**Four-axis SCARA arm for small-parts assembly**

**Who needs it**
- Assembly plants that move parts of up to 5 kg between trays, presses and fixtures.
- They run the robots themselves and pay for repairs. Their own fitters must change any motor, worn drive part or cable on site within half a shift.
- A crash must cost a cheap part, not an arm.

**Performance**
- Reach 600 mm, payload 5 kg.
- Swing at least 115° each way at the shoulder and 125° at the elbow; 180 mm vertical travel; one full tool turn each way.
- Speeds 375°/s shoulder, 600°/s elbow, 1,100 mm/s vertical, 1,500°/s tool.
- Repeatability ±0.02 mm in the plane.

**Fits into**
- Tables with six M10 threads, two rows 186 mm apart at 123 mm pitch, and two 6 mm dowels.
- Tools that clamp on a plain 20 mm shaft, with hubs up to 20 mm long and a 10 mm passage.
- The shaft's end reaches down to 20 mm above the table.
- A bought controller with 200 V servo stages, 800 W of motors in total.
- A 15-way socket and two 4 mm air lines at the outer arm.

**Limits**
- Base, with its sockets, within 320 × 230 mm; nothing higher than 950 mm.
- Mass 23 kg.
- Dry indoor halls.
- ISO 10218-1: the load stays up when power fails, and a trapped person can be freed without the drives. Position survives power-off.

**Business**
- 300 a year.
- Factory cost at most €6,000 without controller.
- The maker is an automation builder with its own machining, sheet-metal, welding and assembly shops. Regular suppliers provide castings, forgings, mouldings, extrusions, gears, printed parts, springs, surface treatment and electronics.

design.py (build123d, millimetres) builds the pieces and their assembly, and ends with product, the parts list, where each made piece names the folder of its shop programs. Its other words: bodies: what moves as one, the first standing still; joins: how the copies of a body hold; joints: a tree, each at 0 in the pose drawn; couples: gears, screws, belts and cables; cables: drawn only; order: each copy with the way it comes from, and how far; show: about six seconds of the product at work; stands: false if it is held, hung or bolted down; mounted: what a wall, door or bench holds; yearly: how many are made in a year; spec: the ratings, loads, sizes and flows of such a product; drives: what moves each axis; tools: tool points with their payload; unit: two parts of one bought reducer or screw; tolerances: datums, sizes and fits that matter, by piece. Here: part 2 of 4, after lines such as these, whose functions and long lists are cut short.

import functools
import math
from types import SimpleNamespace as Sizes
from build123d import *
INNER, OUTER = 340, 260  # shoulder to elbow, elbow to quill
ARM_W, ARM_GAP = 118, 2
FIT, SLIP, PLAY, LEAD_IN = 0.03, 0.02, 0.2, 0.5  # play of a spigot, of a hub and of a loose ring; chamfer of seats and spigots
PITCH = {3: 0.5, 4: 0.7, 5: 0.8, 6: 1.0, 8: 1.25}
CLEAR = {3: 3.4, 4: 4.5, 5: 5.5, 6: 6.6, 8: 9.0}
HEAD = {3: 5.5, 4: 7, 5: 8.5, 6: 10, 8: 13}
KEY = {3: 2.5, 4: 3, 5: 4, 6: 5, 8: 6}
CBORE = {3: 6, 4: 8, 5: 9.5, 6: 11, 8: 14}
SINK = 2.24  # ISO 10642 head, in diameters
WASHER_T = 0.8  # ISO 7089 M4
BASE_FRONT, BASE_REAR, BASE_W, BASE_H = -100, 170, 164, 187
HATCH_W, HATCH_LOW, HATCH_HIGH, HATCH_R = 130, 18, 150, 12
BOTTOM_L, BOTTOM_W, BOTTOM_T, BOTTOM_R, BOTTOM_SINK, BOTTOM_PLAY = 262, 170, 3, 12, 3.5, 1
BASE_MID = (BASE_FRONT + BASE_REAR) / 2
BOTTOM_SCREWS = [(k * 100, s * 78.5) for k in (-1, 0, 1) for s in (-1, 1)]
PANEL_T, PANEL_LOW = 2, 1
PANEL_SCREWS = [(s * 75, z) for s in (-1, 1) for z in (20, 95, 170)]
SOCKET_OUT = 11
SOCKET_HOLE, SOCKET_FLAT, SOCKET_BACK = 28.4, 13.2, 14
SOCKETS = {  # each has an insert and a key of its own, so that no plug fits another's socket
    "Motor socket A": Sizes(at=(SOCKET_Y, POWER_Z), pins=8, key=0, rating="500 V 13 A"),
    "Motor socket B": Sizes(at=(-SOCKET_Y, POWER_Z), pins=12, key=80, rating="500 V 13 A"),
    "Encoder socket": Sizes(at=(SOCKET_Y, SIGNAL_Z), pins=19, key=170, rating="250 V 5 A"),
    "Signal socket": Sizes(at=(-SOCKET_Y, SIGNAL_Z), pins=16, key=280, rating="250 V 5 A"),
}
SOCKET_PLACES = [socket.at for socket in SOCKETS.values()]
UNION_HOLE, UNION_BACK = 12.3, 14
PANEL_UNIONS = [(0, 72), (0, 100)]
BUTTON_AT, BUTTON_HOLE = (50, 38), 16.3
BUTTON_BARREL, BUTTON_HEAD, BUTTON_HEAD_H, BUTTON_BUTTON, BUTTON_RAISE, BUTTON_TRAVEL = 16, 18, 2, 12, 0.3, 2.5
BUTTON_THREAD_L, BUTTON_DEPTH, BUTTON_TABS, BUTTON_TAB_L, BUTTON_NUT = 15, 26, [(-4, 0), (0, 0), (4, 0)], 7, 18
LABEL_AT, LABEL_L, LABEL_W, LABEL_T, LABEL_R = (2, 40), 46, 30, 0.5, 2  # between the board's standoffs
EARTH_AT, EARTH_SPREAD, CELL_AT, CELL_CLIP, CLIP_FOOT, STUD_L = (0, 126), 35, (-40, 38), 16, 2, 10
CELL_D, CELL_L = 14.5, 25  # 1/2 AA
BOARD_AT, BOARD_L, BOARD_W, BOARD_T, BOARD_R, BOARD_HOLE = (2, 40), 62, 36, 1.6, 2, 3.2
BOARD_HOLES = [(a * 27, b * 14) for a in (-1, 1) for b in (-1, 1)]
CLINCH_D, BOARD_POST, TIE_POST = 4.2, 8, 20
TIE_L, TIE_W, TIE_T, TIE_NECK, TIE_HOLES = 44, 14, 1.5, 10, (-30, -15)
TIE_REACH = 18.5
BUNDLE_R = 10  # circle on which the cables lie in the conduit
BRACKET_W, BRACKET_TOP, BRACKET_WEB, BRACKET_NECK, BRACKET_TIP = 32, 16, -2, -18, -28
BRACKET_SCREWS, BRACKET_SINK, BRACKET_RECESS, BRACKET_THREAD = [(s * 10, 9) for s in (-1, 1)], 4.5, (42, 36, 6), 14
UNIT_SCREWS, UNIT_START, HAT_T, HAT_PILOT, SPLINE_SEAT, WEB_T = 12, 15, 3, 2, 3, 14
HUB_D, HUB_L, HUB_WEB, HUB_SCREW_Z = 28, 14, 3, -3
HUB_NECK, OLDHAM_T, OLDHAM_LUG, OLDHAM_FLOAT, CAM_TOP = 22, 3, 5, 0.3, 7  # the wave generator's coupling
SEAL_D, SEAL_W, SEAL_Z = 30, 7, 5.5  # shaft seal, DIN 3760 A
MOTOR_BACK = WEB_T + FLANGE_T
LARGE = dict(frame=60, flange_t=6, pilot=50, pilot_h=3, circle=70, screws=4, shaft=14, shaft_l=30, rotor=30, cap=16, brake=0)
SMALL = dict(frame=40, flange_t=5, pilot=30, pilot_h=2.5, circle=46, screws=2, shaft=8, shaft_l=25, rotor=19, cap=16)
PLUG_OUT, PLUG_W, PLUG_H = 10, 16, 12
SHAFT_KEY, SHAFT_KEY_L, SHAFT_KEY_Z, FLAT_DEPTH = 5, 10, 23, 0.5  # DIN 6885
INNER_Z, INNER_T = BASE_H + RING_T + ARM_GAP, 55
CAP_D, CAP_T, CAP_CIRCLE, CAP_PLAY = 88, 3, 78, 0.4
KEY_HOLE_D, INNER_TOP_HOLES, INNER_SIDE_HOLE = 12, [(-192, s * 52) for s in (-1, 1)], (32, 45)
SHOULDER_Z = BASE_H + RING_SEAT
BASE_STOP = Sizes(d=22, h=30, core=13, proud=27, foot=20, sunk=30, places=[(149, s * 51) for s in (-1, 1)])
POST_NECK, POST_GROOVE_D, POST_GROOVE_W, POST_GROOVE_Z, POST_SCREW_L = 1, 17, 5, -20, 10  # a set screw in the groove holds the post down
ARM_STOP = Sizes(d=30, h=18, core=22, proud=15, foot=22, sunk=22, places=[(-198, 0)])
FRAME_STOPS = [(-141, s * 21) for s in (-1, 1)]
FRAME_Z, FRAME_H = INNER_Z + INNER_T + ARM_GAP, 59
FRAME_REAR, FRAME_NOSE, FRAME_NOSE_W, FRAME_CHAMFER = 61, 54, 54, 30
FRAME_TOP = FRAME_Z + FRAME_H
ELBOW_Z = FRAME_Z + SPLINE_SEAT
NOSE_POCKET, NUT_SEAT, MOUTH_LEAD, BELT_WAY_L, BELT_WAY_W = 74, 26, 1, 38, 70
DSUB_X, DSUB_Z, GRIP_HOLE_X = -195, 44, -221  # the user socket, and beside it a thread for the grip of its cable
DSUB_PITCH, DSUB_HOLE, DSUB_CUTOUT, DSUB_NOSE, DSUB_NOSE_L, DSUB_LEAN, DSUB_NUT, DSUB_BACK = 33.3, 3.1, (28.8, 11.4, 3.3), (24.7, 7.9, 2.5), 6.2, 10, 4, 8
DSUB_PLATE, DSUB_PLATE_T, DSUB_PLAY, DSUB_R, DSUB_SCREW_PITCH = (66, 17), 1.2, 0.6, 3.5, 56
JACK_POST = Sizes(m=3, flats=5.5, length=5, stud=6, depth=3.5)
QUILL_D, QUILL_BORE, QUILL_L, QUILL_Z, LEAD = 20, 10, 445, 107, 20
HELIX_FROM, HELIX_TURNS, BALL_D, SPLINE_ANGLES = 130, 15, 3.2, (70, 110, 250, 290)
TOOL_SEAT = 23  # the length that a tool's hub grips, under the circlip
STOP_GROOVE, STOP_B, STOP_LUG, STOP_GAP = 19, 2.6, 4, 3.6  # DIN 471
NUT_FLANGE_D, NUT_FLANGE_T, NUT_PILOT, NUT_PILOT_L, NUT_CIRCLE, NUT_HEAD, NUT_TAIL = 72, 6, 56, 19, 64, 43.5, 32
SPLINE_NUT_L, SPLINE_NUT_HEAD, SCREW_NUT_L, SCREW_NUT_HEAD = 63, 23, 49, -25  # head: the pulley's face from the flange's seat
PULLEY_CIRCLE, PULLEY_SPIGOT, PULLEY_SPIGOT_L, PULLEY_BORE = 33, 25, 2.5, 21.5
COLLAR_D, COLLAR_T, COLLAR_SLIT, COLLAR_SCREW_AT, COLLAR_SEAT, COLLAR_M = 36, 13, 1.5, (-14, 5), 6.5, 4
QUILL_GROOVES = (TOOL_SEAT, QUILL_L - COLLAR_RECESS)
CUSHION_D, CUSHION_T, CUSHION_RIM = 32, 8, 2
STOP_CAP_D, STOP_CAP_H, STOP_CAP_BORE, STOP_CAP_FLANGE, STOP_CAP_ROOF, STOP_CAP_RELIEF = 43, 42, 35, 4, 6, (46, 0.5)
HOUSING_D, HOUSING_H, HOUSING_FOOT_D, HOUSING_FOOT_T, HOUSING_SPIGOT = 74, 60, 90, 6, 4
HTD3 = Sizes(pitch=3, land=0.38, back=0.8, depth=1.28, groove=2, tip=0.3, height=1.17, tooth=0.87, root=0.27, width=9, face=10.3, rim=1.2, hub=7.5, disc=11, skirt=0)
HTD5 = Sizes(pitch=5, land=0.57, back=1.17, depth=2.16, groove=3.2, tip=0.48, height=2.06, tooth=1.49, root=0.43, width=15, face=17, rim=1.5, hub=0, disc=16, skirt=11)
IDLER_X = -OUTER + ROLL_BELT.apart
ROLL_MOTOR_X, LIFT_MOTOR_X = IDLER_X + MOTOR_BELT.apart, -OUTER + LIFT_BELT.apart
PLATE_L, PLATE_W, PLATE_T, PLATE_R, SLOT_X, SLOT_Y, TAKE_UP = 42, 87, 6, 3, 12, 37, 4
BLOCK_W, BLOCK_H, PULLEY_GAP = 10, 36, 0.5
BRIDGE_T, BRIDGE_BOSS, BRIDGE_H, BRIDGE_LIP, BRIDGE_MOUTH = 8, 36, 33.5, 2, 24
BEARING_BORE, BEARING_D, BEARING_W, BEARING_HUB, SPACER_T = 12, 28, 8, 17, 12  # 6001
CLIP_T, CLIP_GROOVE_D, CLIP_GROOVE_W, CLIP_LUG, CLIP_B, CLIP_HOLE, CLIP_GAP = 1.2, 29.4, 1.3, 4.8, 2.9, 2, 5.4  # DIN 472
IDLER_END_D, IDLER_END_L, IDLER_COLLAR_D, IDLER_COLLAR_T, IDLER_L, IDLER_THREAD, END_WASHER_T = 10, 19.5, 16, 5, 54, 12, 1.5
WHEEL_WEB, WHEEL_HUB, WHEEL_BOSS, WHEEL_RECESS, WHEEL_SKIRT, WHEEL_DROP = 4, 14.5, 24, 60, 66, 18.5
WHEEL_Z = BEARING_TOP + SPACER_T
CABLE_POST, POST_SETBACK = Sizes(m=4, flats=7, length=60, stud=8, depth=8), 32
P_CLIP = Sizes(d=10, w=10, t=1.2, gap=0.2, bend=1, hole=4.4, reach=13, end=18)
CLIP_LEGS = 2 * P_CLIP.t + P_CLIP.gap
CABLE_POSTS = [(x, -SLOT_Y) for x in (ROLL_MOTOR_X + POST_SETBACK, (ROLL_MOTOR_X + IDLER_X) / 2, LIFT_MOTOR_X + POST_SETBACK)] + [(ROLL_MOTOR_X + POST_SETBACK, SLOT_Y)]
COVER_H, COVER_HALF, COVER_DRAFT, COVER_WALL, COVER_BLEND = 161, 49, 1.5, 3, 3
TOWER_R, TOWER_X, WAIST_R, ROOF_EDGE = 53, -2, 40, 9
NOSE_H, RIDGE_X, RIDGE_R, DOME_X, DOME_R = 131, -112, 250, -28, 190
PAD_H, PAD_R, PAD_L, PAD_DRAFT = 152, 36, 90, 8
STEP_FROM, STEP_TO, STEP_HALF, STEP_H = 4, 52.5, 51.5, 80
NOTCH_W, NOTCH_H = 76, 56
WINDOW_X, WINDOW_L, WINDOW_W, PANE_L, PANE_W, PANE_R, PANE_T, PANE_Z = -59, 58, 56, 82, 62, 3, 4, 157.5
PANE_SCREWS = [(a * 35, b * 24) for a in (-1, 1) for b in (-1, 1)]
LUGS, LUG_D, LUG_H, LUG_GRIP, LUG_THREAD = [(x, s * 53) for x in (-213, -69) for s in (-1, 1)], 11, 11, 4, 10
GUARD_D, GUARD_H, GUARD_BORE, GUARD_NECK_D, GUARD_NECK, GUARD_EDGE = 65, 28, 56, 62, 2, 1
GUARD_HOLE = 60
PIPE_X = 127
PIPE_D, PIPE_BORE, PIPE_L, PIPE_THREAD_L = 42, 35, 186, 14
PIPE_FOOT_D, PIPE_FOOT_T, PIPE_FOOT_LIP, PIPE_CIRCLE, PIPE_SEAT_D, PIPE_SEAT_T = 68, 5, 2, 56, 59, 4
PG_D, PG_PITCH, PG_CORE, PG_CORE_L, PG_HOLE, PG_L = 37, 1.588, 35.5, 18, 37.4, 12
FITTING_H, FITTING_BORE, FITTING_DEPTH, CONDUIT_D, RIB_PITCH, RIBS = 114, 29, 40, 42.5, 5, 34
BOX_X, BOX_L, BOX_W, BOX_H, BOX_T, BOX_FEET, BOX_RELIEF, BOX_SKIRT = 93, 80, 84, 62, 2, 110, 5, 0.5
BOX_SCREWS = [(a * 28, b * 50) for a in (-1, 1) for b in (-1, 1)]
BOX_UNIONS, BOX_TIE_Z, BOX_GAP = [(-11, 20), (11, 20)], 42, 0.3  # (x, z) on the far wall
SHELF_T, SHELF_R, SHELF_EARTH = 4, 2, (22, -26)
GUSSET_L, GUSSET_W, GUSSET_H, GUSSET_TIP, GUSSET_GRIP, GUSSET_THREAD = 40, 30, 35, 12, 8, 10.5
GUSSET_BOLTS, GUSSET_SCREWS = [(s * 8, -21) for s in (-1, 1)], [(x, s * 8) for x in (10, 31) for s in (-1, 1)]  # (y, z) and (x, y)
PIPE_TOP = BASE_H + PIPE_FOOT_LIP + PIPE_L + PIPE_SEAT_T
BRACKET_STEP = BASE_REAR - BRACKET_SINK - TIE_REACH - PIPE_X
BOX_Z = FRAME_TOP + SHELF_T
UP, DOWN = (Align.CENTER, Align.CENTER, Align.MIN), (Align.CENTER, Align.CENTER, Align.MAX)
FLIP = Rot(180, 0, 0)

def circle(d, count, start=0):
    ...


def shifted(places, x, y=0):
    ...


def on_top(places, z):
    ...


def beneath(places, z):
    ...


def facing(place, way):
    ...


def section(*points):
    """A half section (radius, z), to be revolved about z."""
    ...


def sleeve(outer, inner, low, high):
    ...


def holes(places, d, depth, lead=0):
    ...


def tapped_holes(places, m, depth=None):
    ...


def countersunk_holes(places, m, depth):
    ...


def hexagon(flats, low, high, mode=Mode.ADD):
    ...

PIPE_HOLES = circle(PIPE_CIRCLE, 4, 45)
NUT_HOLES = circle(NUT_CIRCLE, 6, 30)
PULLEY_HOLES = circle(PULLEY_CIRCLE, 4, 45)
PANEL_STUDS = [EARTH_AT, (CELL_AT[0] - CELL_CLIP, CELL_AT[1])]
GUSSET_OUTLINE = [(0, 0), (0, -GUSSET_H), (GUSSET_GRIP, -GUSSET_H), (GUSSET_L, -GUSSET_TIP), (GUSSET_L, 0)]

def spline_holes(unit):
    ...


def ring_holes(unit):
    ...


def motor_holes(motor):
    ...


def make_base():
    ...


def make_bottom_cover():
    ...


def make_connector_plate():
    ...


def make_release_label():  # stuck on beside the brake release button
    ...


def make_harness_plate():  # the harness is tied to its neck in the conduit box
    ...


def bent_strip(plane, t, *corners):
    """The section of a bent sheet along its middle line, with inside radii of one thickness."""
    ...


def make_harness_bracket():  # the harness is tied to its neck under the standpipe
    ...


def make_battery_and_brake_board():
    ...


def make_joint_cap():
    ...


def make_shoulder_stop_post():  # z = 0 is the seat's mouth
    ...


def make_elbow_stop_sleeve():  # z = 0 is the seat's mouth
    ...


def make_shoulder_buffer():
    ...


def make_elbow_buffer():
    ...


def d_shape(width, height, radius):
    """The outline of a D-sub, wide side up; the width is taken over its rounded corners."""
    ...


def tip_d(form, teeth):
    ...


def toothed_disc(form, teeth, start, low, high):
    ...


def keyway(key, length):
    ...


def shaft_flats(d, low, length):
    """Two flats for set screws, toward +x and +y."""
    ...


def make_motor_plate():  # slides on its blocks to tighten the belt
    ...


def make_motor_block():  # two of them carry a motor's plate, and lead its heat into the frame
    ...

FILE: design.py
def make_stop_cap():  # covers the turning screw nut, and carries the cushion that the collar lands on
    with BuildPart() as cap:
        Cylinder(NUT_FLANGE_D / 2, STOP_CAP_FLANGE, align=UP)
        Cylinder(STOP_CAP_D / 2, STOP_CAP_H + CUSHION_RIM, align=UP)
        holes([Pos(0, 0, STOP_CAP_H + CUSHION_RIM)], CUSHION_D + PLAY, CUSHION_RIM)  # centres the cushion
        for d, depth in (STOP_CAP_RELIEF, (STOP_CAP_BORE, STOP_CAP_H - STOP_CAP_ROOF), (PULLEY_BORE, STOP_CAP_H)):
            holes([FLIP], d, depth)
        holes(on_top(NUT_HOLES, STOP_CAP_FLANGE), CLEAR[4], STOP_CAP_FLANGE)
    return cap.part


# ---------------------------------------------------------------- cover
def cover_plan(inset, z):
    """The cover's outline at height z: a round nose, straight sides, and a hollow blend into the tower over the elbow."""
    s = inset + z * math.tan(math.radians(COVER_DRAFT))
    half, tower, waist = COVER_HALF - s, TOWER_R - s, WAIST_R + s
    lean = math.acos((COVER_HALF + WAIST_R) / (TOWER_R + WAIST_R))
    x = TOWER_X - (TOWER_R + WAIST_R) * math.sin(lean)
    meet = (TOWER_X - tower * math.sin(lean), tower * math.cos(lean))
    with BuildSketch(Plane.XY.offset(z)) as plan:
        with BuildLine():
            ThreePointArc((-OUTER, half), (-OUTER - half, 0), (-OUTER, -half))
            ThreePointArc(meet, (TOWER_X + tower, 0), (meet[0], -meet[1]))
            for side in (1, -1):
                Line((-OUTER, side * half), (x, side * half))
                RadiusArc((x, side * half), (meet[0], side * meet[1]), -side * waist)
        make_face()
    return plan.sketch


@functools.cache
def cover_body(inset):
    """The cover's outer body, or with inset the room inside it."""
    front = -OUTER - COVER_HALF - 5
    with BuildPart() as body:
        loft([cover_plan(inset, 0), cover_plan(inset, COVER_H + 5)], ruled=True)
        with BuildSketch(Plane.XZ):
            with BuildLine():
                FilletPolyline((front, NOSE_H - inset), (RIDGE_X, COVER_H - inset), (DOME_X, COVER_H - inset), radius=RIDGE_R - inset)
                dome = JernArc((DOME_X, COVER_H - inset), (1, 0), DOME_R - inset, -28)
                Polyline(dome @ 1, ((dome @ 1).X, -5), (front, -5), (front, NOSE_H - inset))
            make_face()
        extrude(amount=TOWER_R + 5, both=True, mode=Mode.INTERSECT)
        roof = [f for f in body.faces() if f.normal_at().Z > 0.5]
        fillet([e for f in roof for e in f.edges() if sum(e in g.edges() for g in roof) == 1], ROOF_EDGE - inset)
    with BuildPart() as pad:  # the level pad round the quill, which runs out into the rising roof
        with BuildSketch(Plane.XY.offset(NOSE_H - 9)):
            with Locations((PAD_L / 2 - OUTER, 0)):
                SlotCenterToCenter(PAD_L, 2 * (PAD_R + 4 - inset))
        extrude(amount=PAD_H - NOSE_H + 9 - inset, taper=PAD_DRAFT)
        fillet(pad.faces().sort_by(Axis.Z)[-1].edges(), 4 - inset)
    with BuildPart() as step:  # the square shoulders that meet the conduit box
        with BuildSketch():
            with Locations(((STEP_FROM + STEP_TO) / 2, 0)):
                RectangleRounded(STEP_TO - STEP_FROM - 2 * inset, 2 * (STEP_HALF - inset), 9 - inset)
        extrude(amount=STEP_H - inset, taper=COVER_DRAFT)
        fillet(step.faces().sort_by(Axis.Z)[-1].edges(), 6 - inset)
    with BuildPart() as whole:
        add(body.part)
        for boss in (pad.part, step.part):
            add(boss)
            if not inset:
                fillet([e for e in whole.edges(Select.NEW) if e.center().Z > 0.1], COVER_BLEND)
    return whole.part


def cover_outside():
    with BuildPart() as outside:
        add(cover_body(0))
        with BuildSketch():
            with Locations(*LUGS):
                Circle(LUG_D / 2)
        extrude(amount=LUG_H, taper=COVER_DRAFT)
        fillet([e for e in outside.edges(Select.NEW) if e.center().Z > 0.1 and e.length > LUG_H - 1 and abs(e.tangent_at().Z) > 0.9], COVER_BLEND / 2)
    return outside.part


def cover_inside():
    with BuildPart() as inside:
        add(cover_body(COVER_WALL))
        with Locations((WINDOW_X, 0, PANE_Z)):  # a level seat for the window plate
            Box(PANE_L, PANE_W, COVER_WALL, align=UP, mode=Mode.SUBTRACT)
    return inside.part


def cover_openings():
    """What the roof and the lugs are pierced by."""
    with BuildPart() as openings:
        with BuildSketch(Plane.XY.offset(PANE_Z)):
            with Locations((WINDOW_X, 0)):
                RectangleRounded(WINDOW_L, WINDOW_W, 1.5)
        extrude(amount=2 * COVER_WALL, taper=-COVER_DRAFT)
        with Locations((-OUTER, 0, PAD_H - COVER_WALL)):
            Cylinder(GUARD_HOLE / 2, 2 * COVER_WALL, align=UP)
    r, grip = CLEAR[3] / 2, SINK * 3 / 2
    with BuildPart() as sunk:
        revolve(section((0, PANE_Z), (r, PANE_Z), (r, COVER_H + r - grip), (grip, COVER_H), (grip, COVER_H + 1), (0, COVER_H + 1)), Axis.Z)
    with BuildPart() as bored:
        revolve(section((0, 0), (r, 0), (r + 0.05, LUG_GRIP), (CBORE[3] / 2, LUG_GRIP), (CBORE[3] / 2 + 0.2, LUG_H + 1), (0, LUG_H + 1)), Axis.Z)
    return [*openings.solids(), *[Pos(*p) * sunk.part for p in shifted(PANE_SCREWS, WINDOW_X)], *[Pos(*p) * bored.part for p in LUGS]]


def cover_notch():
    """The harness comes in here, from the conduit box."""
    with BuildPart() as notch:
        with BuildSketch(Plane.YZ.offset(STEP_TO - 12)) as sketch:
            Trapezoid(NOTCH_W, NOTCH_H, 86, align=(Align.CENTER, Align.MIN))
            fillet(sketch.vertices().sort_by(Axis.Y)[-2:], 8)
        extrude(amount=14)
    return notch.part


def make_cover():
    with BuildPart() as cover:
        add(cover_outside())
        add(cover_inside(), mode=Mode.SUBTRACT)
        add([*cover_openings(), cover_notch()], mode=Mode.SUBTRACT)
    return cover.part


def make_guard_ring():
    spigot = (GUARD_HOLE - PLAY) / 2
    with BuildPart() as ring:
        revolve(section((GUARD_BORE / 2, -COVER_WALL), (spigot, -COVER_WALL), (spigot, 0), (GUARD_NECK_D / 2, 0), (GUARD_NECK_D / 2, GUARD_NECK), (GUARD_D / 2, GUARD_NECK),
                        (GUARD_D / 2, GUARD_H - GUARD_EDGE), (GUARD_D / 2 - GUARD_EDGE, GUARD_H), (GUARD_BORE / 2, GUARD_H)), Axis.Z)
    return ring.part


def make_window_plate():
    with BuildPart() as plate:
        with BuildSketch():
            RectangleRounded(PANE_L, PANE_W, PANE_R)
        extrude(amount=PANE_T)
        holes(on_top(PANE_SCREWS, PANE_T), 3, PANE_T)
    return plate.part


# ---------------------------------------------------------------- conduit
def make_standpipe():
    with BuildPart() as pipe:
        revolve(sleeve(PIPE_D, PIPE_BORE, 0, PIPE_L), Axis.Z)
        holes([Pos(0, 0, PIPE_L)], PG_CORE, PG_CORE_L)
        holes([Pos(0, 0, PIPE_L)], PG_D, PIPE_THREAD_L)  # PG29, DIN 40430
    return pipe.part


def make_standpipe_flange():
    with BuildPart() as flange:
        revolve(sleeve(PIPE_FOOT_D, PIPE_BORE, 0, PIPE_FOOT_T), Axis.Z)
        holes([Pos(0, 0, PIPE_FOOT_T)], PIPE_D + PLAY, PIPE_FOOT_T - PIPE_FOOT_LIP)
        countersunk_holes(on_top(PIPE_HOLES, PIPE_FOOT_T), 4, PIPE_FOOT_T)
    return flange.part


def make_standpipe_seat():
    with BuildPart() as seat:
        revolve(sleeve(PIPE_SEAT_D, PG_HOLE, 0, PIPE_SEAT_T), Axis.Z)
    return seat.part


def make_gusset():
    with BuildPart() as gusset:
        with BuildSketch(Plane.XZ):
            Polygon(*GUSSET_OUTLINE, align=None)
        extrude(amount=GUSSET_W / 2, both=True)
        mouths = [facing((GUSSET_L, y, z), (1, 0, 0)) for y, z in GUSSET_BOLTS]
        holes(mouths, CBORE[5], GUSSET_L - GUSSET_GRIP)
        holes(mouths, CLEAR[5], GUSSET_L)
        tapped_holes(on_top(GUSSET_SCREWS, 0), 4, GUSSET_THREAD)
    return gusset.part


def make_shelf():
    with BuildPart() as shelf:
        with BuildSketch():
            RectangleRounded(BOX_L, BOX_FEET, SHELF_R)
        extrude(amount=SHELF_T)
        holes(on_top([*BOX_SCREWS, SHELF_EARTH], SHELF_T), 4, SHELF_T)
        countersunk_holes(on_top(shifted(GUSSET_SCREWS, FRAME_REAR - BOX_X), SHELF_T), 4, SHELF_T)
    return shelf.part


def make_conduit_box():
    t, x, y, top = BOX_T, BOX_L / 2, BOX_W / 2, BOX_H - BOX_T / 2
    relief = BOX_RELIEF
    with BuildPart() as box:
        hat = [(BOX_FEET / 2, t / 2), (y - t / 2, t / 2), (y - t / 2, top)]
        extrude(bent_strip(Plane.YZ, t, *hat, *[(-u, v) for u, v in hat[::-1]]), amount=x, both=True)
        with Locations((x - relief, 0, BOX_H - relief)):  # corner reliefs
            Box(relief, BOX_W, relief, align=(Align.MIN, Align.CENTER, Align.MIN), mode=Mode.SUBTRACT)
        extrude(bent_strip(Plane.XZ, t, (x - relief - 1, top), (x - t / 2, top), (x - t / 2, BOX_H - relief - 1)), amount=y - relief, both=True)
        with Locations((x - t / 2, 0, BOX_SKIRT)):  # rear wall
            Box(t, BOX_W - 2 * t - 2 * BOX_GAP, BOX_H - relief - BOX_SKIRT, align=UP)
        holes([Pos(0, 0, BOX_H)], PG_HOLE, t)
        holes(on_top(BOX_SCREWS, t), CLEAR[4], t)
        holes([facing((u, y, z), (0, 1, 0)) for u, z in BOX_UNIONS], UNION_HOLE, t)
        holes([facing((x, 0, BOX_TIE_Z + z), (1, 0, 0)) for z in TIE_HOLES], CLINCH_D, t)
    return box.part


# ---------------------------------------------------------------- bought: reducers and motors
def make_circular_spline(unit):
    with BuildPart() as spline:
        revolve(sleeve(unit.spline_d - 0.02, unit.teeth_d + 0.1, 0, unit.spline_w), Axis.Z)
        holes(beneath(spline_holes(unit), 0), unit.m, unit.spline_w)
    return spline.part


def roller_track(unit):
    return unit.spline_d / 2, (unit.ring_from + unit.length - HAT_T) / 2 + 1, unit.size / 7


def make_bearing_inner_ring(unit):  # drawn with the row of crossed rollers on it
    (r, z, w), bore, top = roller_track(unit), unit.teeth_d / 2 + 1.2, unit.length - HAT_T - 1
    with BuildPart() as ring:
        revolve(section((bore, unit.spline_w), (r, unit.spline_w), (r, z - w), (r + w, z), (r, z + w), (r, top), (bore, top)), Axis.Z)
    return ring.part


def make_bearing_outer_ring(unit):
    (r, z, w), low, top = roller_track(unit), unit.ring_from, unit.length - HAT_T
    with BuildPart() as ring:
        revolve(section((r + 3, low), (unit.d / 2, low), (unit.d / 2, top), (r + 0.3, top), (r + 0.3, z + w - 0.25), (r + w + 0.05, z), (r + 0.3, z - w + 0.25),
                        (r + 0.3, low + 4), (r + 3, low + 4)), Axis.Z)
        holes(on_top(ring_holes(unit), top), CLEAR[unit.m], top)
    return ring.part


def make_lip_seal(unit):
    r, low = unit.spline_d / 2, unit.ring_from
    with BuildPart() as seal:
        revolve(section((r + 3, low), (r + 3, low + 4), (r + 2, low + 4), (r + 2, low + 1), (r + 0.8, low + 3.5), (r, low + 3), (r + 1, low)), Axis.Z)
    return seal.part


def make_flexspline(unit):
    r, hat, pilot, top = unit.teeth_d / 2, unit.length - HAT_T, unit.pilot / 2 - 0.01, unit.length
    with BuildPart() as flexspline:
        revolve(section((r - 0.7, 0.5), (r, 0.5), (r, hat), (unit.d / 2, hat), (unit.d / 2, top), (pilot, top), (pilot, top + HAT_PILOT), (pilot - 2.5, top + HAT_PILOT),
                        (pilot - 2.5, hat + 0.7), (r - 0.7, hat + 0.7)), Axis.Z)
        holes(on_top(ring_holes(unit), top), CLEAR[unit.m], HAT_T)
    return flexspline.part


SHAFT_END = LARGE["shaft_l"] - MOTOR_BACK
HUB_SCREWS = [((1, 0), LARGE["shaft"] / 2 + 2), ((0, 1), LARGE["shaft"] / 2)]  # one bears on the key, one on the shaft


def oldham_lugs(turn, low, mode=Mode.ADD):
    """Two lugs across the coupling's ring, half as high as its disc, or the slots that they slide in."""
    with BuildSketch(Plane.XY.offset(low)) as sketch:
        Circle(HUB_D / 2)
        Circle(HUB_NECK / 2 + OLDHAM_FLOAT, mode=Mode.SUBTRACT)
        Rectangle(HUB_D + 1, OLDHAM_LUG, rotation=turn, mode=Mode.INTERSECT)
    extrude(sketch.sketch, amount=OLDHAM_T / 2, mode=mode)


def make_coupling_hub():  # its web seats on the motor shaft's end
    hub, neck, bore, low, top = HUB_D / 2, HUB_NECK / 2, LARGE["shaft"] / 2, SHAFT_END - HUB_L, SHAFT_END + HUB_WEB
    with BuildPart() as part:
        revolve(section((bore, low), (hub, low), (hub, 0), (neck, 0), (neck, CAM_TOP), (hub, CAM_TOP), (hub, top), (CLEAR[5] / 2, top), (CLEAR[5] / 2, SHAFT_END), (bore, SHAFT_END)), Axis.Z)
        oldham_lugs(0, 0)
        with Locations((0, 0, low)):
            Box(bore + 2.3, SHAFT_KEY, HUB_L, align=(Align.MIN, Align.CENTER, Align.MIN), mode=Mode.SUBTRACT)
        holes([facing((hub * x, hub * y, HUB_SCREW_Z), (x, y, 0)) for (x, y), _ in HUB_SCREWS], 4, hub - bore + 1)
    return part.part


def make_coupling_disc():
    with BuildPart() as disc:
        revolve(sleeve(HUB_D, HUB_NECK + 2 * OLDHAM_FLOAT, 0, OLDHAM_T), Axis.Z)
        oldham_lugs(0, 0, Mode.SUBTRACT)
        oldham_lugs(90, OLDHAM_T / 2, Mode.SUBTRACT)
    return disc.part


def make_wave_generator(unit):  # it floats on an Oldham coupling and centres itself in the flexspline, whatever the motor's pilots add up to
    r, bore = unit.teeth_d / 2 - 0.75, HUB_NECK / 2 + OLDHAM_FLOAT
    with BuildPart() as generator:
        revolve(section((bore, OLDHAM_T), (r - 6, OLDHAM_T), (r - 6, 1), (r, 1), (r, unit.spline_w), (r - 6, unit.spline_w), (r - 6, CAM_TOP), (bore, CAM_TOP)), Axis.Z)
        oldham_lugs(90, OLDHAM_T / 2)
    return generator.part


def motor_can(motor, low, high):
    """The housing's section: a square whose corners are cut back for the screws."""
    with BuildSketch(Plane.XY.offset(low)) as sketch:
        Rectangle(motor.frame, motor.frame)
        Rectangle(motor.circle - 8, motor.circle - 8, rotation=45, mode=Mode.INTERSECT)
    extrude(sketch.sketch, amount=high - low)


def motor_plug(motor, z):
    """A keyed socket on the +x side, with the lead's plug in it."""
    with Locations((motor.frame / 2 + PLUG_OUT / 2 - 0.5, 0, z)):
        Box(PLUG_OUT + 1, PLUG_W, PLUG_H)


def make_motor_stator(motor):
    rear, core = motor.cap + motor.brake - motor.length, -motor.flange_t - 8
    with BuildPart() as stator:
        with BuildSketch():
            RectangleRounded(motor.frame, motor.frame, 3)
        extrude(amount=-motor.flange_t)
        motor_can(motor, rear, -motor.flange_t)
        Cylinder(motor.pilot / 2 - 0.01, motor.pilot_h, align=UP)
        motor_plug(motor, -motor.plug)
        holes([Pos(0, 0, motor.pilot_h)], motor.shaft + 0.06, motor.length)
        holes([Pos(0, 0, core + 0.1)], motor.rotor + 0.8, motor.stack + 0.2)
        holes(on_top(motor_holes(motor), 0), CLEAR[4], motor.flange_t)
    return stator.part


def make_motor_brake(motor):
    low = motor.cap - motor.length
    with BuildPart() as brake:
        motor_can(motor, low, low + motor.brake)
        motor_plug(motor, low + motor.brake / 2)
        holes([Pos(0, 0, low + motor.brake)], motor.shaft + 0.06, motor.brake)
    return brake.part


def make_motor_encoder(motor):
    with BuildPart() as encoder:
        motor_can(motor, -motor.length, motor.cap - motor.length)
        chamfer(encoder.faces().sort_by(Axis.Z)[0].edges(), 1.5)
        motor_plug(motor, motor.cap / 2 + 1 - motor.length)
        holes([Pos(0, 0, motor.cap - motor.length)], motor.shaft + 1, motor.cap / 2)
    return encoder.part


def make_motor_rotor(motor):
    core = -motor.flange_t - 8
    with BuildPart() as rotor:
        revolve(sleeve(motor.shaft - 0.01, 0, motor.cap - 6 - motor.length, motor.shaft_l), Axis.Z)
        revolve(sleeve(motor.rotor, 0, core - motor.stack, core), Axis.Z)
        if motor.frame == SMALL["frame"]:
            shaft_flats(motor.shaft, motor.shaft_l - 16, 16)
        else:
            with BuildSketch(Plane.YZ.offset(motor.shaft / 2 - 3)):
                with Locations((0, SHAFT_KEY_Z - 2)):
                    SlotOverall(SHAFT_KEY_L + 4, SHAFT_KEY, rotation=90)
            extrude(amount=SHAFT_KEY, mode=Mode.SUBTRACT)
            holes([Pos(0, 0, motor.shaft_l)], 5, 12)
    return rotor.part


def make_key(width, length):  # DIN 6885 A; it lies on x = 0
    with BuildPart() as key:
        with BuildSketch(Plane.YZ):
            SlotOverall(length, width, rotation=90)
        extrude(amount=width)
    return key.part


# ---------------------------------------------------------------- bought: quill and belt drives
BALL_ROWS = [circle(QUILL_D + 0.6, 1, angle)[0] for angle in SPLINE_ANGLES]


def make_quill():
    r = QUILL_D / 2
    with BuildPart() as turn:
        with BuildSketch(Plane.XZ):
            Polygon((r + 0.5, -2.4), (r + 0.5, 2.4), (r - 1.1, 0.7), (r - 1.1, -0.7), align=None)
        sweep(path=Helix(LEAD, LEAD, r, mode=Mode.PRIVATE), is_frenet=True)
    with BuildPart() as quill:
        revolve(sleeve(QUILL_D, QUILL_BORE, 0, QUILL_L), Axis.Z)
        chamfer(quill.edges().filter_by(GeomType.CIRCLE), LEAD_IN)
        for k in range(HELIX_TURNS):
            add(Pos(0, 0, HELIX_FROM + k * LEAD) * Rot(0, 0, 20) * turn.part, mode=Mode.SUBTRACT, clean=False)
        holes(on_top(BALL_ROWS, QUILL_L), BALL_D, QUILL_L)
        for z in QUILL_GROOVES:
            revolve(sleeve(QUILL_D + 1, STOP_GROOVE, z, z + CLIP_GROOVE_W), Axis.Z, mode=Mode.SUBTRACT)
        with Locations((QUILL_D - 1, 0, 4)):  # the flat for a tool hub's screw
            Box(QUILL_D, QUILL_D, TOOL_SEAT - 10, align=UP, mode=Mode.SUBTRACT)
    return quill.part


def make_stop_ring():  # the upper one backs the collar; the lower one seats a tool's hub, and ends the quill's rise at the stop cup
    inner, across = STOP_GROOVE / 2, (STOP_GAP + STOP_LUG) / 2  # it sits on the groove's floor; from the middle to a plier hole
    with BuildPart() as ring:
        with BuildSketch() as flat:
            with Locations((0, 0.2 * STOP_B)):
                Circle(inner + 0.8 * STOP_B)  # off centre: the ring thins towards its lugs
            with Locations((-across, -0.6 * inner), (across, -0.6 * inner)):
                Rectangle(STOP_LUG, inner + STOP_LUG, align=(Align.CENTER, Align.MAX))
            Circle(inner + STOP_LUG, mode=Mode.INTERSECT)
            Circle(inner, mode=Mode.SUBTRACT)
            Rectangle(STOP_GAP, inner + 2 * STOP_LUG, align=(Align.CENTER, Align.MAX), mode=Mode.SUBTRACT)
            fillet(flat.vertices(), 0.15 * STOP_B)
            down = math.sqrt((inner + STOP_LUG - CLIP_HOLE) ** 2 - across**2)
            with Locations((-across, -down), (across, -down)):
                Circle(CLIP_HOLE / 2, mode=Mode.SUBTRACT)  # for the pliers
        extrude(amount=CLIP_T)
    return ring.part


def nut_race(radius, play):
    """The two ball rows of a nut's support bearing, from the bottom up."""
    return [point for z in (-14, -2) for point in ((radius, z - 2 - play), (radius + 2 + play, z), (radius, z + 2 + play))]


def make_nut_bearing_ring():  # the flanged outer ring; its flange seats on z = 0
    bore, pilot = NUT_HEAD / 2 + 0.05, NUT_PILOT / 2 - 0.01
    with BuildPart() as ring:
        revolve(section((bore, NUT_FLANGE_T), (NUT_FLANGE_D / 2, NUT_FLANGE_T), (NUT_FLANGE_D / 2, 0), (pilot, 0), (pilot, -NUT_PILOT_L), (bore, -NUT_PILOT_L), *nut_race(bore, 0)), Axis.Z)
        holes(on_top(NUT_HOLES, NUT_FLANGE_T), CLEAR[4], NUT_FLANGE_T)
    return ring.part


def make_rotary_nut(head, length):
    """The turning nut, with the pulley's seat and threads in its head."""
    way, r = math.copysign(1, head), NUT_HEAD / 2
    low, high = (-NUT_PILOT_L, head) if way > 0 else (head, NUT_FLANGE_T)
    face = Pos(0, 0, head) * (Location() if way > 0 else FLIP)
    with BuildPart() as nut:
        revolve(section((0, low), (r, low), *nut_race(r, 0), (r, high), (0, high)), Axis.Z)
        revolve(sleeve(NUT_TAIL, 0, *sorted((0, head - way * length))), Axis.Z)
        holes([face], QUILL_D + 0.06, length)
        holes([face], PULLEY_SPIGOT, PULLEY_SPIGOT_L + 0.5)
        holes([face * Pos(*p) for p in PULLEY_HOLES], 5, 8)
        if way > 0:  # the spline nut's four ball rows
            with Locations(*[(x, y, head - length + 3) for x, y in BALL_ROWS]):
                Cylinder(BALL_D / 2 - 0.03, length - 9, align=UP)
    return nut.part


def pulley_length(form):
    return form.face + 2 * form.rim + form.hub


def belt_level(form):
    return form.rim + form.face / 2


def make_flanged_pulley(drive, bore, start, hub=None, key=None):  # the teeth lie low; it has a hub on top with two set screws, or a keyway
    form = drive.form
    top = pulley_length(form)
    with BuildPart() as pulley:
        toothed_disc(form, drive.small, start, form.rim, form.rim + form.face)
        with Locations((0, 0, 0), (0, 0, form.rim + form.face)):
            Cylinder(tip_d(form, drive.small) / 2 + 2.3, form.rim, align=UP)
        if key:
            keyway(key, top)
        else:
            revolve(sleeve(hub, 0, top - form.hub, top), Axis.Z)
            holes([facing((hub / 2 * x, hub / 2 * y, top - form.hub / 2), (x, y, 0)) for x, y in ((1, 0), (0, 1))], 4, (hub - bore) / 2 + 1)
        holes([Pos(0, 0, top)], bore, top)
    return pulley.part


def make_belt(drive):  # the large pulley is at the origin and the small one on +x
    form, r1, r2, lean, run = drive.form, drive.r1, drive.r2, drive.lean, drive.run
    wrap = r2 * (math.pi - 2 * lean)

    def at(s, h):
        """The point s along the pitch line, clockwise from the top of the large pulley, and h outside it."""
        if s < run:
            return (r1 + h) * math.sin(lean) + s * math.cos(lean), (r1 + h) * math.cos(lean) - s * math.sin(lean)
        if s < run + wrap:
            turn = math.pi / 2 - lean - (s - run) / r2
            return drive.apart + (r2 + h) * math.cos(turn), (r2 + h) * math.sin(turn)
        if s < 2 * run + wrap:
            x, y = at(min(2 * run + wrap - s, run - 1e-9), h)
            return x, -y
        turn = lean - math.pi / 2 - (s - 2 * run - wrap) / r1
        return (r1 + h) * math.cos(turn), (r1 + h) * math.sin(turn)

    # Half a tooth, as (along, below the land): the root's radius, and then the round tooth itself.
    root, drop = form.root, form.height - form.tooth - form.root
    foot, turn = math.sqrt((form.tooth + root) ** 2 - drop**2), math.pi / 2 + math.asin(drop / (form.tooth + root))
    half = [(foot - root * math.sin(k * turn / 2), root - root * math.cos(k * turn / 2)) for k in range(3)]
    profile = [*[(-u, h) for u, h in half], (0, form.height), *half[::-1]]
    teeth = [[at((k + 0.5) * form.pitch + u, -form.land - h) for u, h in profile] for k in range(drive.teeth)]
    inside = Wire([edge for tooth, after in zip(teeth, teeth[1:] + teeth[:1])
                   for edge in (*[Edge.make_three_point_arc(*tooth[k:k + 3]) for k in (0, 2, 4)], Edge.make_line(tooth[-1], after[0]))])
    a, b, c, d = (at(s, form.back) for s in (0, run, run + wrap, 2 * run + wrap))
    with BuildPart() as belt:
        with BuildLine() as back:
            Line(a, b)
            ThreePointArc(b, (drive.apart + r2 + form.back, 0), c)
            Line(c, d)
            ThreePointArc(d, (-r1 - form.back, 0), a)
        extrude(Face(back.wire(), [inside]), amount=form.width / 2, dir=(0, 0, 1), both=True)
    return belt.part


def make_ring(outer, inner, height):  # washers, bearing rings, standoffs and studs
    with BuildPart() as ring:
        revolve(sleeve(outer, inner, 0, height), Axis.Z)
    return ring.part


def make_circlip():
    outer = CLIP_GROOVE_D / 2  # it presses on the groove's floor
    reach, across = outer - CLIP_LUG + CLIP_HOLE, CLIP_GAP / 2 + CLIP_HOLE  # a plier hole from the middle of the ring, and of the gap
    turn = math.asin(across / reach)
    with BuildPart() as ring:
        with BuildSketch() as flat:
            Circle(outer + CLIP_B)
            with Locations((0, -0.2 * CLIP_B)):
                Circle(outer - 0.8 * CLIP_B, mode=Mode.SUBTRACT)  # off centre: the ring thins towards its lugs
            with Locations(Location((0, 0, 0), (0, 0, math.degrees(turn)))):
                with Locations((-CLIP_GAP / 4, -outer)):
                    Rectangle(2 * CLIP_HOLE + CLIP_GAP / 2, 2 * CLIP_LUG)
            mirror(about=Plane.YZ)
            Circle(outer, mode=Mode.INTERSECT)
            Rectangle(CLIP_GAP, 2 * outer, align=(Align.CENTER, Align.MAX), mode=Mode.SUBTRACT)
            fillet(flat.vertices(), 0.2 * CLIP_B)
            with Locations(*[(side * across, -reach * math.cos(turn)) for side in (-1, 1)]):
                Circle(CLIP_HOLE / 2, mode=Mode.SUBTRACT)  # for the pliers
        extrude(amount=CLIP_T)
    return ring.part


def make_post(post):
    pitch = PITCH[post.m]
    with BuildPart() as part:
        Cylinder(0.59 * post.flats, post.length, align=UP)
        chamfer(part.edges().filter_by(GeomType.CIRCLE), 0.08 * post.flats)  # turned ends, which cut the hexagon's corners
        with BuildSketch():
            RegularPolygon(post.flats / 2, 6, major_radius=False, rotation=30)
        extrude(amount=post.length, mode=Mode.INTERSECT)
        holes([Pos(0, 0, post.length)], post.m, post.depth)
        Cylinder(post.m / 2 - 0.65 * pitch, 1.5 * pitch, align=DOWN)  # undercut
        revolve(sleeve(post.m, 0, -post.stud, -1.5 * pitch), Axis.Z)
        chamfer(part.edges().group_by(Axis.Z)[0], 0.6 * pitch)
    return part.part


def make_o_ring(middle_d, cord):
    with BuildPart() as ring:
        Torus(middle_d / 2, cord / 2)
    return ring.part


def make_shaft_seal():  # the lip faces the grease, at +z
    r, outer, w = LARGE["shaft"] / 2, SEAL_D / 2, SEAL_W
    with BuildPart() as seal:
        revolve(section((r + 1.5, 0), (outer - 0.5, 0), (outer, 0.7), (outer, w), (outer - 2, w), (outer - 2, 2), (r + 2.2, 2), (r + 2.2, w - 0.4), (r + 1.6, w - 0.4), (r, w - 2), (r + 1.4, 2)), Axis.Z)
    return seal.part


# ---------------------------------------------------------------- bought: fittings and electrics; z = 0 is the face that they seat on
def make_conduit_fitting():
    with BuildPart() as fitting:
        revolve(section((0, -PG_L), (PG_D / 2, -PG_L), (PG_D / 2, 0), (25, 0), (25, 11), (28.5, 13), (28.5, 34), (26, 37), (26, 88), (27.5, 91),
                        (27.5, FITTING_H - 2), (25.5, FITTING_H), (0, FITTING_H)), Axis.Z)
        with Locations(*[(x, y, 13) for x, y in circle(55, 8, 22.5)]):  # grips of the swivel nut
            Cylinder(3.5, 21, align=UP)
        with BuildSketch(Plane.XZ):  # the latch that holds the conduit
            Polygon((-25, 80), (-31, 88), (-33, 105), (-30.5, 105), (-29, 97), (-25, 97), align=None)
        extrude(amount=7, both=True)
        holes([Pos(0, 0, FITTING_H)], CONDUIT_D, FITTING_DEPTH)
        holes([Pos(0, 0, FITTING_H)], FITTING_BORE, FITTING_H + PG_L)
        r, z = CONDUIT_D / 2, FITTING_H - FITTING_DEPTH + 6 * RIB_PITCH
        revolve(section((r + 0.1, z - 1.3), (r - 0.6, z - 1), (r - 0.6, z - 0.3), (r + 0.1, z + 1.2)), Axis.Z)  # the barb that snaps behind a rib
    return fitting.part


def make_conduit_end():  # the straight run of the corrugated conduit; its flexing arch stands under cables
    r = CONDUIT_D / 2
    ribs = [(r - dip, k * RIB_PITCH + z) for k in range(RIBS) for dip, z in ((2.2, 0.7), (0, 1.5), (0, 3.5), (2.2, 4.3))]
    with BuildPart() as conduit:
        revolve(section((r - 3.2, 0), (r - 2.2, 0), *ribs, (r - 2.2, RIBS * RIB_PITCH), (r - 3.2, RIBS * RIB_PITCH)), Axis.Z)
    return conduit.part


def make_nut(thread, flats, height):
    with BuildPart() as nut:
        hexagon(flats, 0, height)
        holes([Pos(0, 0, height)], thread, height)
    return nut.part


def make_lock_nut():  # M4, with a nylon insert
    with BuildPart() as nut:
        add(make_nut(4, 7, 3.2))
        revolve(section((2, 3.2), (3.3, 3.2), (3.3, 4.5), (2.8, 5), (2, 5)), Axis.Z)
    return nut.part

def make_round_socket(kind):
    back, floor, pins = PANEL_T + SOCKET_BACK, SOCKET_OUT - 9, kind.pins
    with BuildPart() as socket:
        revolve(section((0, -back), (14, -back), (14, 0), (18, 0), (18, 3), (15, 3), (15, SOCKET_OUT), (12.5, SOCKET_OUT), (12.5, floor), (0, floor)), Axis.Z)
        with Locations((0, SOCKET_FLAT - 0.2 + 2, 0)):
            Box(20, 4, back, align=DOWN, mode=Mode.SUBTRACT)
        with Locations(Rot(0, 0, kind.key) * Pos(0, 12.2, floor)):  # key
            Box(2.5, 2, 9, align=UP)
        with Locations(*[(x, y, floor) for x, y in circle(18, pins - pins // 3) + circle(8.5, pins // 3)]):
            Cylinder(0.75, 7, align=UP)
    return socket.part


def make_air_union():
    with BuildPart() as union:
        hexagon(14, 0, 4)
        revolve(sleeve(12, 0, -UNION_BACK, 0), Axis.Z)
        revolve(sleeve(10, 0, 4, 11), Axis.Z)
        holes([Pos(0, 0, 11)], 4, UNION_BACK + 11)
    return union.part


def make_button_body():
    with BuildPart() as body:
        with Locations((0, 0, BUTTON_HEAD_H / 2)):
            Cylinder(BUTTON_HEAD / 2, BUTTON_HEAD_H)
        chamfer(body.edges().sort_by(Axis.Z)[-1], 0.8)
        with Locations((0, 0, -BUTTON_THREAD_L / 2)):
            Cylinder(BUTTON_BARREL / 2, BUTTON_THREAD_L)
        with Locations((0, 0, -BUTTON_DEPTH / 2)):
            Cylinder(BUTTON_BARREL / 2 - 1, BUTTON_DEPTH)  # plastic switch block
        with Locations(*[(x, y, -BUTTON_DEPTH - BUTTON_TAB_L / 2) for x, y in BUTTON_TABS]):
            Box(0.5, 2.8, BUTTON_TAB_L)
        with Locations(*[Location((x, y, -BUTTON_DEPTH - BUTTON_TAB_L + 2), (0, 90, 0)) for x, y in BUTTON_TABS]):
            Cylinder(0.6, 1, mode=Mode.SUBTRACT)
        with Locations((0, 0, BUTTON_HEAD_H - 2.6 - BUTTON_TRAVEL)):
            Cylinder(BUTTON_BUTTON / 2 + 0.1, 9, align=UP, mode=Mode.SUBTRACT)
    return body.part


def make_button_button():
    with BuildPart() as button:
        with Locations((0, 0, BUTTON_HEAD_H - 2.5)):
            Cylinder(BUTTON_BUTTON / 2, 2.5 + BUTTON_RAISE, align=UP)
        fillet(button.edges().sort_by(Axis.Z)[-1], 0.25)
    return button.part


def make_button_nut():
    with BuildPart() as nut:
        with BuildSketch(Plane.XY.offset(-PANEL_T)):
            RegularPolygon(BUTTON_NUT / 2, 6, major_radius=False)
            Circle(BUTTON_BARREL / 2 + 0.04, mode=Mode.SUBTRACT)
        extrude(amount=-3)
    return nut.part


def make_user_socket():  # DA-15, female; it lies behind its plate, and has a nut in each end of its flange
    with BuildPart() as socket:
        with BuildSketch():
            RectangleRounded(39, 12.5, 2)
        extrude(amount=-1)
        extrude(d_shape(*DSUB_NOSE), amount=DSUB_NOSE_L, dir=(0, 0, 1))
        with BuildSketch():
            RectangleRounded(25, 10, 4.5)
        extrude(amount=-DSUB_BACK)
        with Locations(*circle(DSUB_PITCH, 2)):
            Cylinder(2.6, DSUB_NUT, align=DOWN)
        holes(on_top(circle(DSUB_PITCH, 2), 0), JACK_POST.m, DSUB_NUT)
        holes([Pos((k - 7) * 1.37, 1.42 * (-1) ** k, DSUB_NOSE_L) for k in range(15)], 1.1, 4)
    return socket.part


def make_ring_terminal():  # M4; the barrel points along +x
    with BuildPart() as terminal:
        Cylinder(4, WASHER_T, align=UP)
        Box(9, 4, WASHER_T, align=(Align.MIN, Align.CENTER, Align.MIN))
        with Locations(facing((8, 0, 2.5), (1, 0, 0))):
            Cylinder(2.5, 9, align=UP)
        holes([Pos(0, 0, WASHER_T)], 4.3, WASHER_T)
    return terminal.part


def make_cell():
    with BuildPart() as cell:
        Cylinder(CELL_D / 2, CELL_L)
    return cell.part


def make_cell_clip():  # a P-clip: its stud is at the origin, the cell lies along y
    with BuildPart() as clip:
        with BuildSketch(Plane.XZ):
            with Locations((CELL_CLIP, CELL_D / 2 + 1)):
                Circle(CELL_D / 2 + 1)
            with Locations((-5, 0)):
                Rectangle(CELL_CLIP + 5, CLIP_FOOT, align=Align.MIN)
            with Locations((CELL_CLIP, CELL_D / 2 + 1)):
                Circle(CELL_D / 2, mode=Mode.SUBTRACT)
        extrude(amount=5, both=True)
        holes([Pos(0, 0, CLIP_FOOT)], CLEAR[4], CLIP_FOOT)
    return clip.part


def make_p_clip():  # the leads run along y, over the origin; the screw is at +x
    t, end = P_CLIP.t, P_CLIP.end
    loop, bend, middle, upper = (P_CLIP.d + t) / 2, P_CLIP.bend + t / 2, P_CLIP.d / 2 + t, 1.5 * t + P_CLIP.gap
    fall = math.asin((middle - upper - bend) / (loop + bend))
    knee, turn = (loop + bend) * math.cos(fall), math.degrees(fall)
    with BuildPart() as clip:
        with BuildLine(Plane.XZ) as band:
            Line((end, t / 2), (0, t / 2))
            CenterArc((0, middle), loop, -90, -270 - turn)
            CenterArc((knee, upper + bend), bend, 180 - turn, 90 + turn)
            Line((knee, upper), (end, upper))
        with BuildSketch(Plane((end, 0, t / 2), x_dir=(0, 1, 0), z_dir=(-1, 0, 0))):
            Rectangle(P_CLIP.w, t)
        sweep(path=band.line)
        holes([Pos(P_CLIP.reach, 0, CLIP_LEGS)], P_CLIP.hole, CLIP_LEGS)
        fillet(clip.edges().filter_by(Axis.Z).group_by(Axis.X)[-1], 0.4 * P_CLIP.w)
    return clip.part


def make_cable_tie():  # round a plate's neck at the origin and the bundle, which lies over it
    def loop(grow):
        with BuildSketch(Plane.YZ) as sketch:
            with Locations((0, TIE_REACH)):
                Circle(BUNDLE_R + 3.5 + grow)
            Polygon(*[(s * y, z) for s, rows in ((1, 1), (-1, -1)) for y, z in [(TIE_NECK / 2 + grow, -grow), (TIE_NECK / 2 + grow, TIE_T), (BUNDLE_R + 2 + grow, TIE_REACH - 6)][::rows]], align=None)
        return sketch.sketch

    with BuildPart() as tie:
        extrude(loop(1.2), amount=2.4, both=True)
        with Locations((0, 0, -1)):
            Box(6, 7, 4.5, align=DOWN)
        extrude(loop(0), amount=3, both=True, mode=Mode.SUBTRACT)
    return tie.part


def make_hole_plug():
    with BuildPart() as plug:
        revolve(section((0, 0.8), (5, 0.8), (7, 0.3), (7, 0), (KEY_HOLE_D / 2, 0), (KEY_HOLE_D / 2 + 0.12, -2), (KEY_HOLE_D / 2 + 0.12, -5), (KEY_HOLE_D / 2 - 0.3, -6), (4.8, -6), (4.8, -0.5), (0, -0.5)), Axis.Z)
    return plug.part


# ---------------------------------------------------------------- bought: screws
@functools.cache
def make_cap_screw(m, length):
    with BuildPart() as screw:
        revolve(section((0, -length), (m / 2 - 0.4, -length), (m / 2, 0.4 - length), (m / 2, 0), (HEAD[m] / 2, 0), (HEAD[m] / 2, 0.9 * m), (HEAD[m] / 2 - 0.1 * m, m), (0, m)), Axis.Z)
        hexagon(KEY[m], 0.45 * m, m, Mode.SUBTRACT)
    return screw.part


@functools.cache
def make_countersunk_screw(m, length):
    r = SINK * m / 2
    with BuildPart() as screw:
        revolve(section((0, -length), (m / 2 - 0.4, -length), (m / 2, 0.4 - length), (m / 2, m / 2 - r), (r, 0), (0, 0)), Axis.Z)
        hexagon(KEY[m] - 0.5, -0.4 * m, 0, Mode.SUBTRACT)
    return screw.part


@functools.cache
def make_button_screw(m, length):
    with BuildPart() as screw:
        revolve(section((0, -length), (m / 2 - 0.4, -length), (m / 2, 0.4 - length), (m / 2, 0), (0.95 * m, 0), (0.95 * m, 0.1 * m), (0.75 * m, 0.38 * m), (0.4 * m, 0.55 * m), (0, 0.55 * m)), Axis.Z)
        hexagon(KEY[m] - 0.5, 0.2 * m, m, Mode.SUBTRACT)
    return screw.part


def make_shoulder_screw(kind):  # its shoulder seats on z = 0
    r, end, top = kind.m / 2, -kind.thread, kind.length + kind.head_h
    with BuildPart() as screw:
        revolve(section((0, end), (r - 0.4, end), (r, end + 0.4), (r, -kind.neck_l), (kind.neck / 2, -kind.neck_l), (kind.neck / 2, 0), (kind.d / 2, 0), (kind.d / 2, kind.length),
                        (kind.head / 2, kind.length), (kind.head / 2, top - 0.4), (kind.head / 2 - 0.4, top), (0, top)), Axis.Z)
        hexagon(kind.key, top - kind.head_h / 2, top, Mode.SUBTRACT)
    return screw.part


@functools.cache
def make_set_screw(length):  # M4
    with BuildPart() as screw:
        revolve(section((0, -length), (1.5, -length), (2, 0.5 - length), (2, 0), (0, 0)), Axis.Z)
        hexagon(2, -1.9, 0, Mode.SUBTRACT)
    return screw.part


# ---------------------------------------------------------------- where things stand
AT_ARM, AT_FRAME, AT_DECK = Pos(0, 0, INNER_Z), Pos(-INNER, 0, FRAME_Z), Pos(-INNER, 0, FRAME_TOP)
AT_SHOULDER, AT_ELBOW = Pos(0, 0, SHOULDER_Z), Pos(-INNER, 0, ELBOW_Z) * FLIP
AT_MOTOR_1, AT_MOTOR_2 = AT_SHOULDER * Pos(0, 0, -MOTOR_BACK), AT_ELBOW * Pos(0, 0, -MOTOR_BACK)
AT_LIFT, AT_ROLL, AT_BRIDGE = AT_DECK * Pos(LIFT_MOTOR_X, 0, BLOCK_H), AT_DECK * Pos(ROLL_MOTOR_X, 0, BLOCK_H), AT_DECK * Pos(IDLER_X, 0, 0)
AT_SHAFT_3, AT_SHAFT_4 = (at * Pos(0, 0, PLATE_T) * FLIP for at in (AT_LIFT, AT_ROLL))  # both stand on their plates, shaft down
AT_MOTOR_3, AT_MOTOR_4 = AT_SHAFT_3 * Rot(0, 0, 90), AT_SHAFT_4 * Rot(0, 0, -90)  # the lift motor's plugs face the near side, the roll motor's the far side
AT_IDLER = AT_BRIDGE * Pos(0, 0, BRIDGE_LIP)
AT_SPLINE_NUT, AT_SCREW_NUT = AT_FRAME * Pos(-OUTER, 0, NUT_SEAT), AT_DECK * Pos(-OUTER, 0, HOUSING_H)
AT_SPLINE_PULLEY, AT_SCREW_PULLEY = AT_SPLINE_NUT * Pos(0, 0, SPLINE_NUT_HEAD), AT_SCREW_NUT * Pos(0, 0, SCREW_NUT_HEAD) * FLIP
AT_PULLEY_3, AT_PULLEY_4 = (at * Pos(0, 0, PLATE_T + PULLEY_GAP) for at in (AT_SHAFT_3, AT_SHAFT_4))
AT_PULLEY_I, AT_WHEEL = AT_IDLER * Pos(0, 0, -IDLER_COLLAR_T) * FLIP, AT_BRIDGE * Pos(0, 0, WHEEL_Z)
AT_SHAFT_ENDS = [AT_WHEEL * Pos(0, 0, WHEEL_HUB), AT_PULLEY_I * Pos(0, 0, pulley_length(HTD5))]
AT_STOP_CAP = AT_SCREW_NUT * Pos(0, 0, NUT_FLANGE_T)
AT_CUP = AT_FRAME * Pos(-OUTER, 0, 0)
AT_ELBOW_STOPS = [*[AT_ARM * at for at in on_top(ARM_STOP.places, INNER_T)], *[AT_FRAME * at for at in beneath(FRAME_STOPS, 0)]]
AT_CLIPS = [AT_DECK * Pos(x, y, CABLE_POST.length) * Rot(0, 0, math.copysign(90, y)) * Pos(-P_CLIP.reach, 0) for x, y in CABLE_POSTS]
AT_QUILL = Pos(-INNER - OUTER, 0, QUILL_Z)
AT_COLLAR = AT_QUILL * Pos(0, 0, QUILL_L - COLLAR_T)
AT_PANEL = Plane.YZ.offset(BASE_REAR).location
AT_BOARD = AT_PANEL * Pos(*BOARD_AT, PANEL_T - BOARD_POST) * FLIP
AT_BUTTON = AT_PANEL * Pos(*BUTTON_AT, PANEL_T)
AT_BOX = Pos(BOX_X - INNER, 0, BOX_Z)
AT_BRACKET = AT_PANEL * Pos(0, HATCH_HIGH, -BRACKET_SINK)
AT_TERMINALS = [*[AT_PANEL * Pos(*EARTH_AT, -k * WASHER_T) * FLIP * Rot(0, 0, 90 + s * EARTH_SPREAD) for k, s in enumerate((1, -1))], AT_BOX * Pos(*SHELF_EARTH) * Rot(0, 0, 180)]
AT_DSUB = AT_FRAME * Plane.XZ.offset(ARM_W / 2 - DSUB_PLATE_T).location * Pos(DSUB_X, DSUB_Z)
AT_CAPS = [AT_ARM * Pos(0, 0, INNER_T - CAP_T), AT_ARM * Pos(-INNER, 0, CAP_T) * FLIP]
AT_FITTINGS = [Pos(PIPE_X, 0, PIPE_TOP), AT_BOX * Pos(0, 0, BOX_H)]
AT_TIES = [Plane((x, 0, z), x_dir=(0, 0, 1), z_dir=(-1, 0, 0)).location
           for x, z in ((BASE_REAR - BRACKET_SINK - BRACKET_STEP, HATCH_HIGH + BRACKET_NECK), (BOX_X - INNER + BOX_L / 2 - TIE_POST, BOX_Z + BOX_TIE_Z))]
AT_UNIONS = [*[(AT_PANEL * Pos(*p, PANEL_T), PANEL_T) for p in PANEL_UNIONS], *[(AT_BOX * facing((x, BOX_W / 2, z), (0, 1, 0)), BOX_T) for x, z in BOX_UNIONS]]
BELT_Z = BLOCK_H - PULLEY_GAP - belt_level(HTD3)  # of both 3M belts, over the frame


def copies(piece, at, places, z=0, down=False):
    """Copies of a piece at places (x, y) on the level z of at."""
    return [at * place * piece for place in (beneath if down else on_top)(places, z)]


def hub_screws(at):
    return [at * facing(((r + 5) * x, (r + 5) * y, HUB_SCREW_Z), (x, y, 0)) * make_set_screw(5) for (x, y), r in HUB_SCREWS]


def pulley_screws(at):
    r = SMALL["shaft"] / 2 - FLAT_DEPTH + 4
    return [at * facing((r * x, r * y, pulley_length(HTD3) - HTD3.hub / 2), (x, y, 0)) * make_set_screw(4) for x, y in ((1, 0), (0, 1))]


def keyed(key):
    return AT_IDLER * Pos(key.seat / 2 - key.depth, 0, key.z) * make_key(key.width, key.length)


def socket(name):
    return AT_PANEL * Pos(*SOCKETS[name].at, PANEL_T) * make_round_socket(SOCKETS[name])


if __name__ == "__main__":
    cap, sunk, button = make_cap_screw, make_countersunk_screw, make_button_screw
    origin, washer, joint_cap, motor_plate = Location(), make_ring(9, 4.3, WASHER_T), make_joint_cap(), make_motor_plate()
    inner_ring, outer_ring = make_ring(BEARING_HUB + 0.1, BEARING_BORE, BEARING_W), make_ring(BEARING_D, BEARING_HUB + 0.2, BEARING_W)
    shaft_key, nut_ring, union, fitting, conduit = make_key(SHAFT_KEY, SHAFT_KEY_L + 4), make_nut_bearing_ring(), make_air_union(), make_conduit_fitting(), make_conduit_end()
    tie, tie_post, union_nut, terminal = make_cable_tie(), make_ring(CLINCH_D, 3, TIE_POST), make_nut(12, 15, 3), make_ring_terminal()
    stud, lock_nut, block = make_ring(4, 0, STUD_L), make_lock_nut(), make_motor_block()
    stop_sleeve, elbow_buffer, p_clip = make_elbow_stop_sleeve(), make_elbow_buffer(), make_p_clip()
    coupling_hub, coupling_disc, end_washer = make_coupling_hub(), make_coupling_disc(), make_ring(20, 4.3, END_WASHER_T)
    assembly = Compound(children=[
        # Base
        origin * make_base(),  # Base-1
        Pos(BASE_MID, 0, BOTTOM_SINK) * FLIP * make_bottom_cover(),  # Bottom cover-1
        *copies(sunk(3, 8), Pos(BASE_MID, 0, 0), BOTTOM_SCREWS, BOTTOM_SINK - BOTTOM_T, True),  # Bottom cover screw
        *copies(make_shoulder_stop_post(), origin, BASE_STOP.places, BASE_H),  # Shoulder stop post
        *[facing((x + POST_GROOVE_D / 2 + POST_SCREW_L, y, BASE_H + POST_GROOVE_Z), (1, 0, 0)) * make_set_screw(POST_SCREW_L) for x, y in BASE_STOP.places],  # Shoulder stop screw
        *copies(make_shoulder_buffer(), origin, BASE_STOP.places, BASE_H),  # Shoulder buffer
        AT_BRACKET * make_harness_bracket(),  # Harness bracket-1
        *copies(button(4, 10), AT_BRACKET, BRACKET_SCREWS, TIE_T),  # Harness bracket screw
        # Connector plate
        AT_PANEL * make_connector_plate(),  # Connector plate-1
        *copies(button(4, 10), AT_PANEL, PANEL_SCREWS, PANEL_T),  # Connector plate screw
        socket("Motor socket A"),  # Motor socket A-1
        socket("Motor socket B"),  # Motor socket B-1
        socket("Encoder socket"),  # Encoder socket-1
        socket("Signal socket"),  # Signal socket-1
        *copies(make_nut(28, 32, 5), AT_PANEL, SOCKET_PLACES, 0, True),  # Socket nut
        *[at * union for at, _ in AT_UNIONS],  # Air union
        *[at * Pos(0, 0, -t) * FLIP * union_nut for at, t in AT_UNIONS],  # Air union nut
        AT_BUTTON * make_button_body(),  # Brake release switch-1
        AT_BUTTON * make_button_button(),  # Brake release button-1
        AT_BUTTON * make_button_nut(),  # Button nut-1
        AT_PANEL * Pos(*LABEL_AT, PANEL_T) * make_release_label(),  # Release label-1
        *copies(make_ring(CLINCH_D, 3, BOARD_POST), AT_PANEL, shifted(BOARD_HOLES, *BOARD_AT), PANEL_T, True),  # Board standoff
        AT_BOARD * make_battery_and_brake_board(),  # Battery and brake board-1
        *copies(cap(3, 6), AT_BOARD, BOARD_HOLES, BOARD_T),  # Board screw
        AT_PANEL * Pos(*CELL_AT, -CELL_D / 2 - 1) * Rot(90, 0, 0) * make_cell(),  # Encoder battery-1
        AT_PANEL * Pos(*PANEL_STUDS[1]) * FLIP * make_cell_clip(),  # Battery clip-1
        *copies(stud, AT_PANEL, PANEL_STUDS, PANEL_T, True) + copies(stud, AT_BOX, [SHELF_EARTH], -SHELF_T),  # Clinch stud
        *[at * terminal for at in AT_TERMINALS],  # Earth terminal
        *[at * lock_nut for at in (AT_PANEL * Pos(*PANEL_STUDS[1], -CLIP_FOOT) * FLIP, *[seat * Pos(0, 0, WASHER_T) for seat in AT_TERMINALS[1:]])],  # Lock nut
        *[AT_TIES[1] * Pos(x, 0, -TIE_POST) * tie_post for x in TIE_HOLES],  # Harness standoff
        AT_TIES[1] * make_harness_plate(),  # Harness plate-1
        *[AT_TIES[1] * Pos(x, 0, TIE_T) * cap(3, 6) for x in TIE_HOLES],  # Harness plate screw
        *[at * tie for at in AT_TIES],  # Cable tie
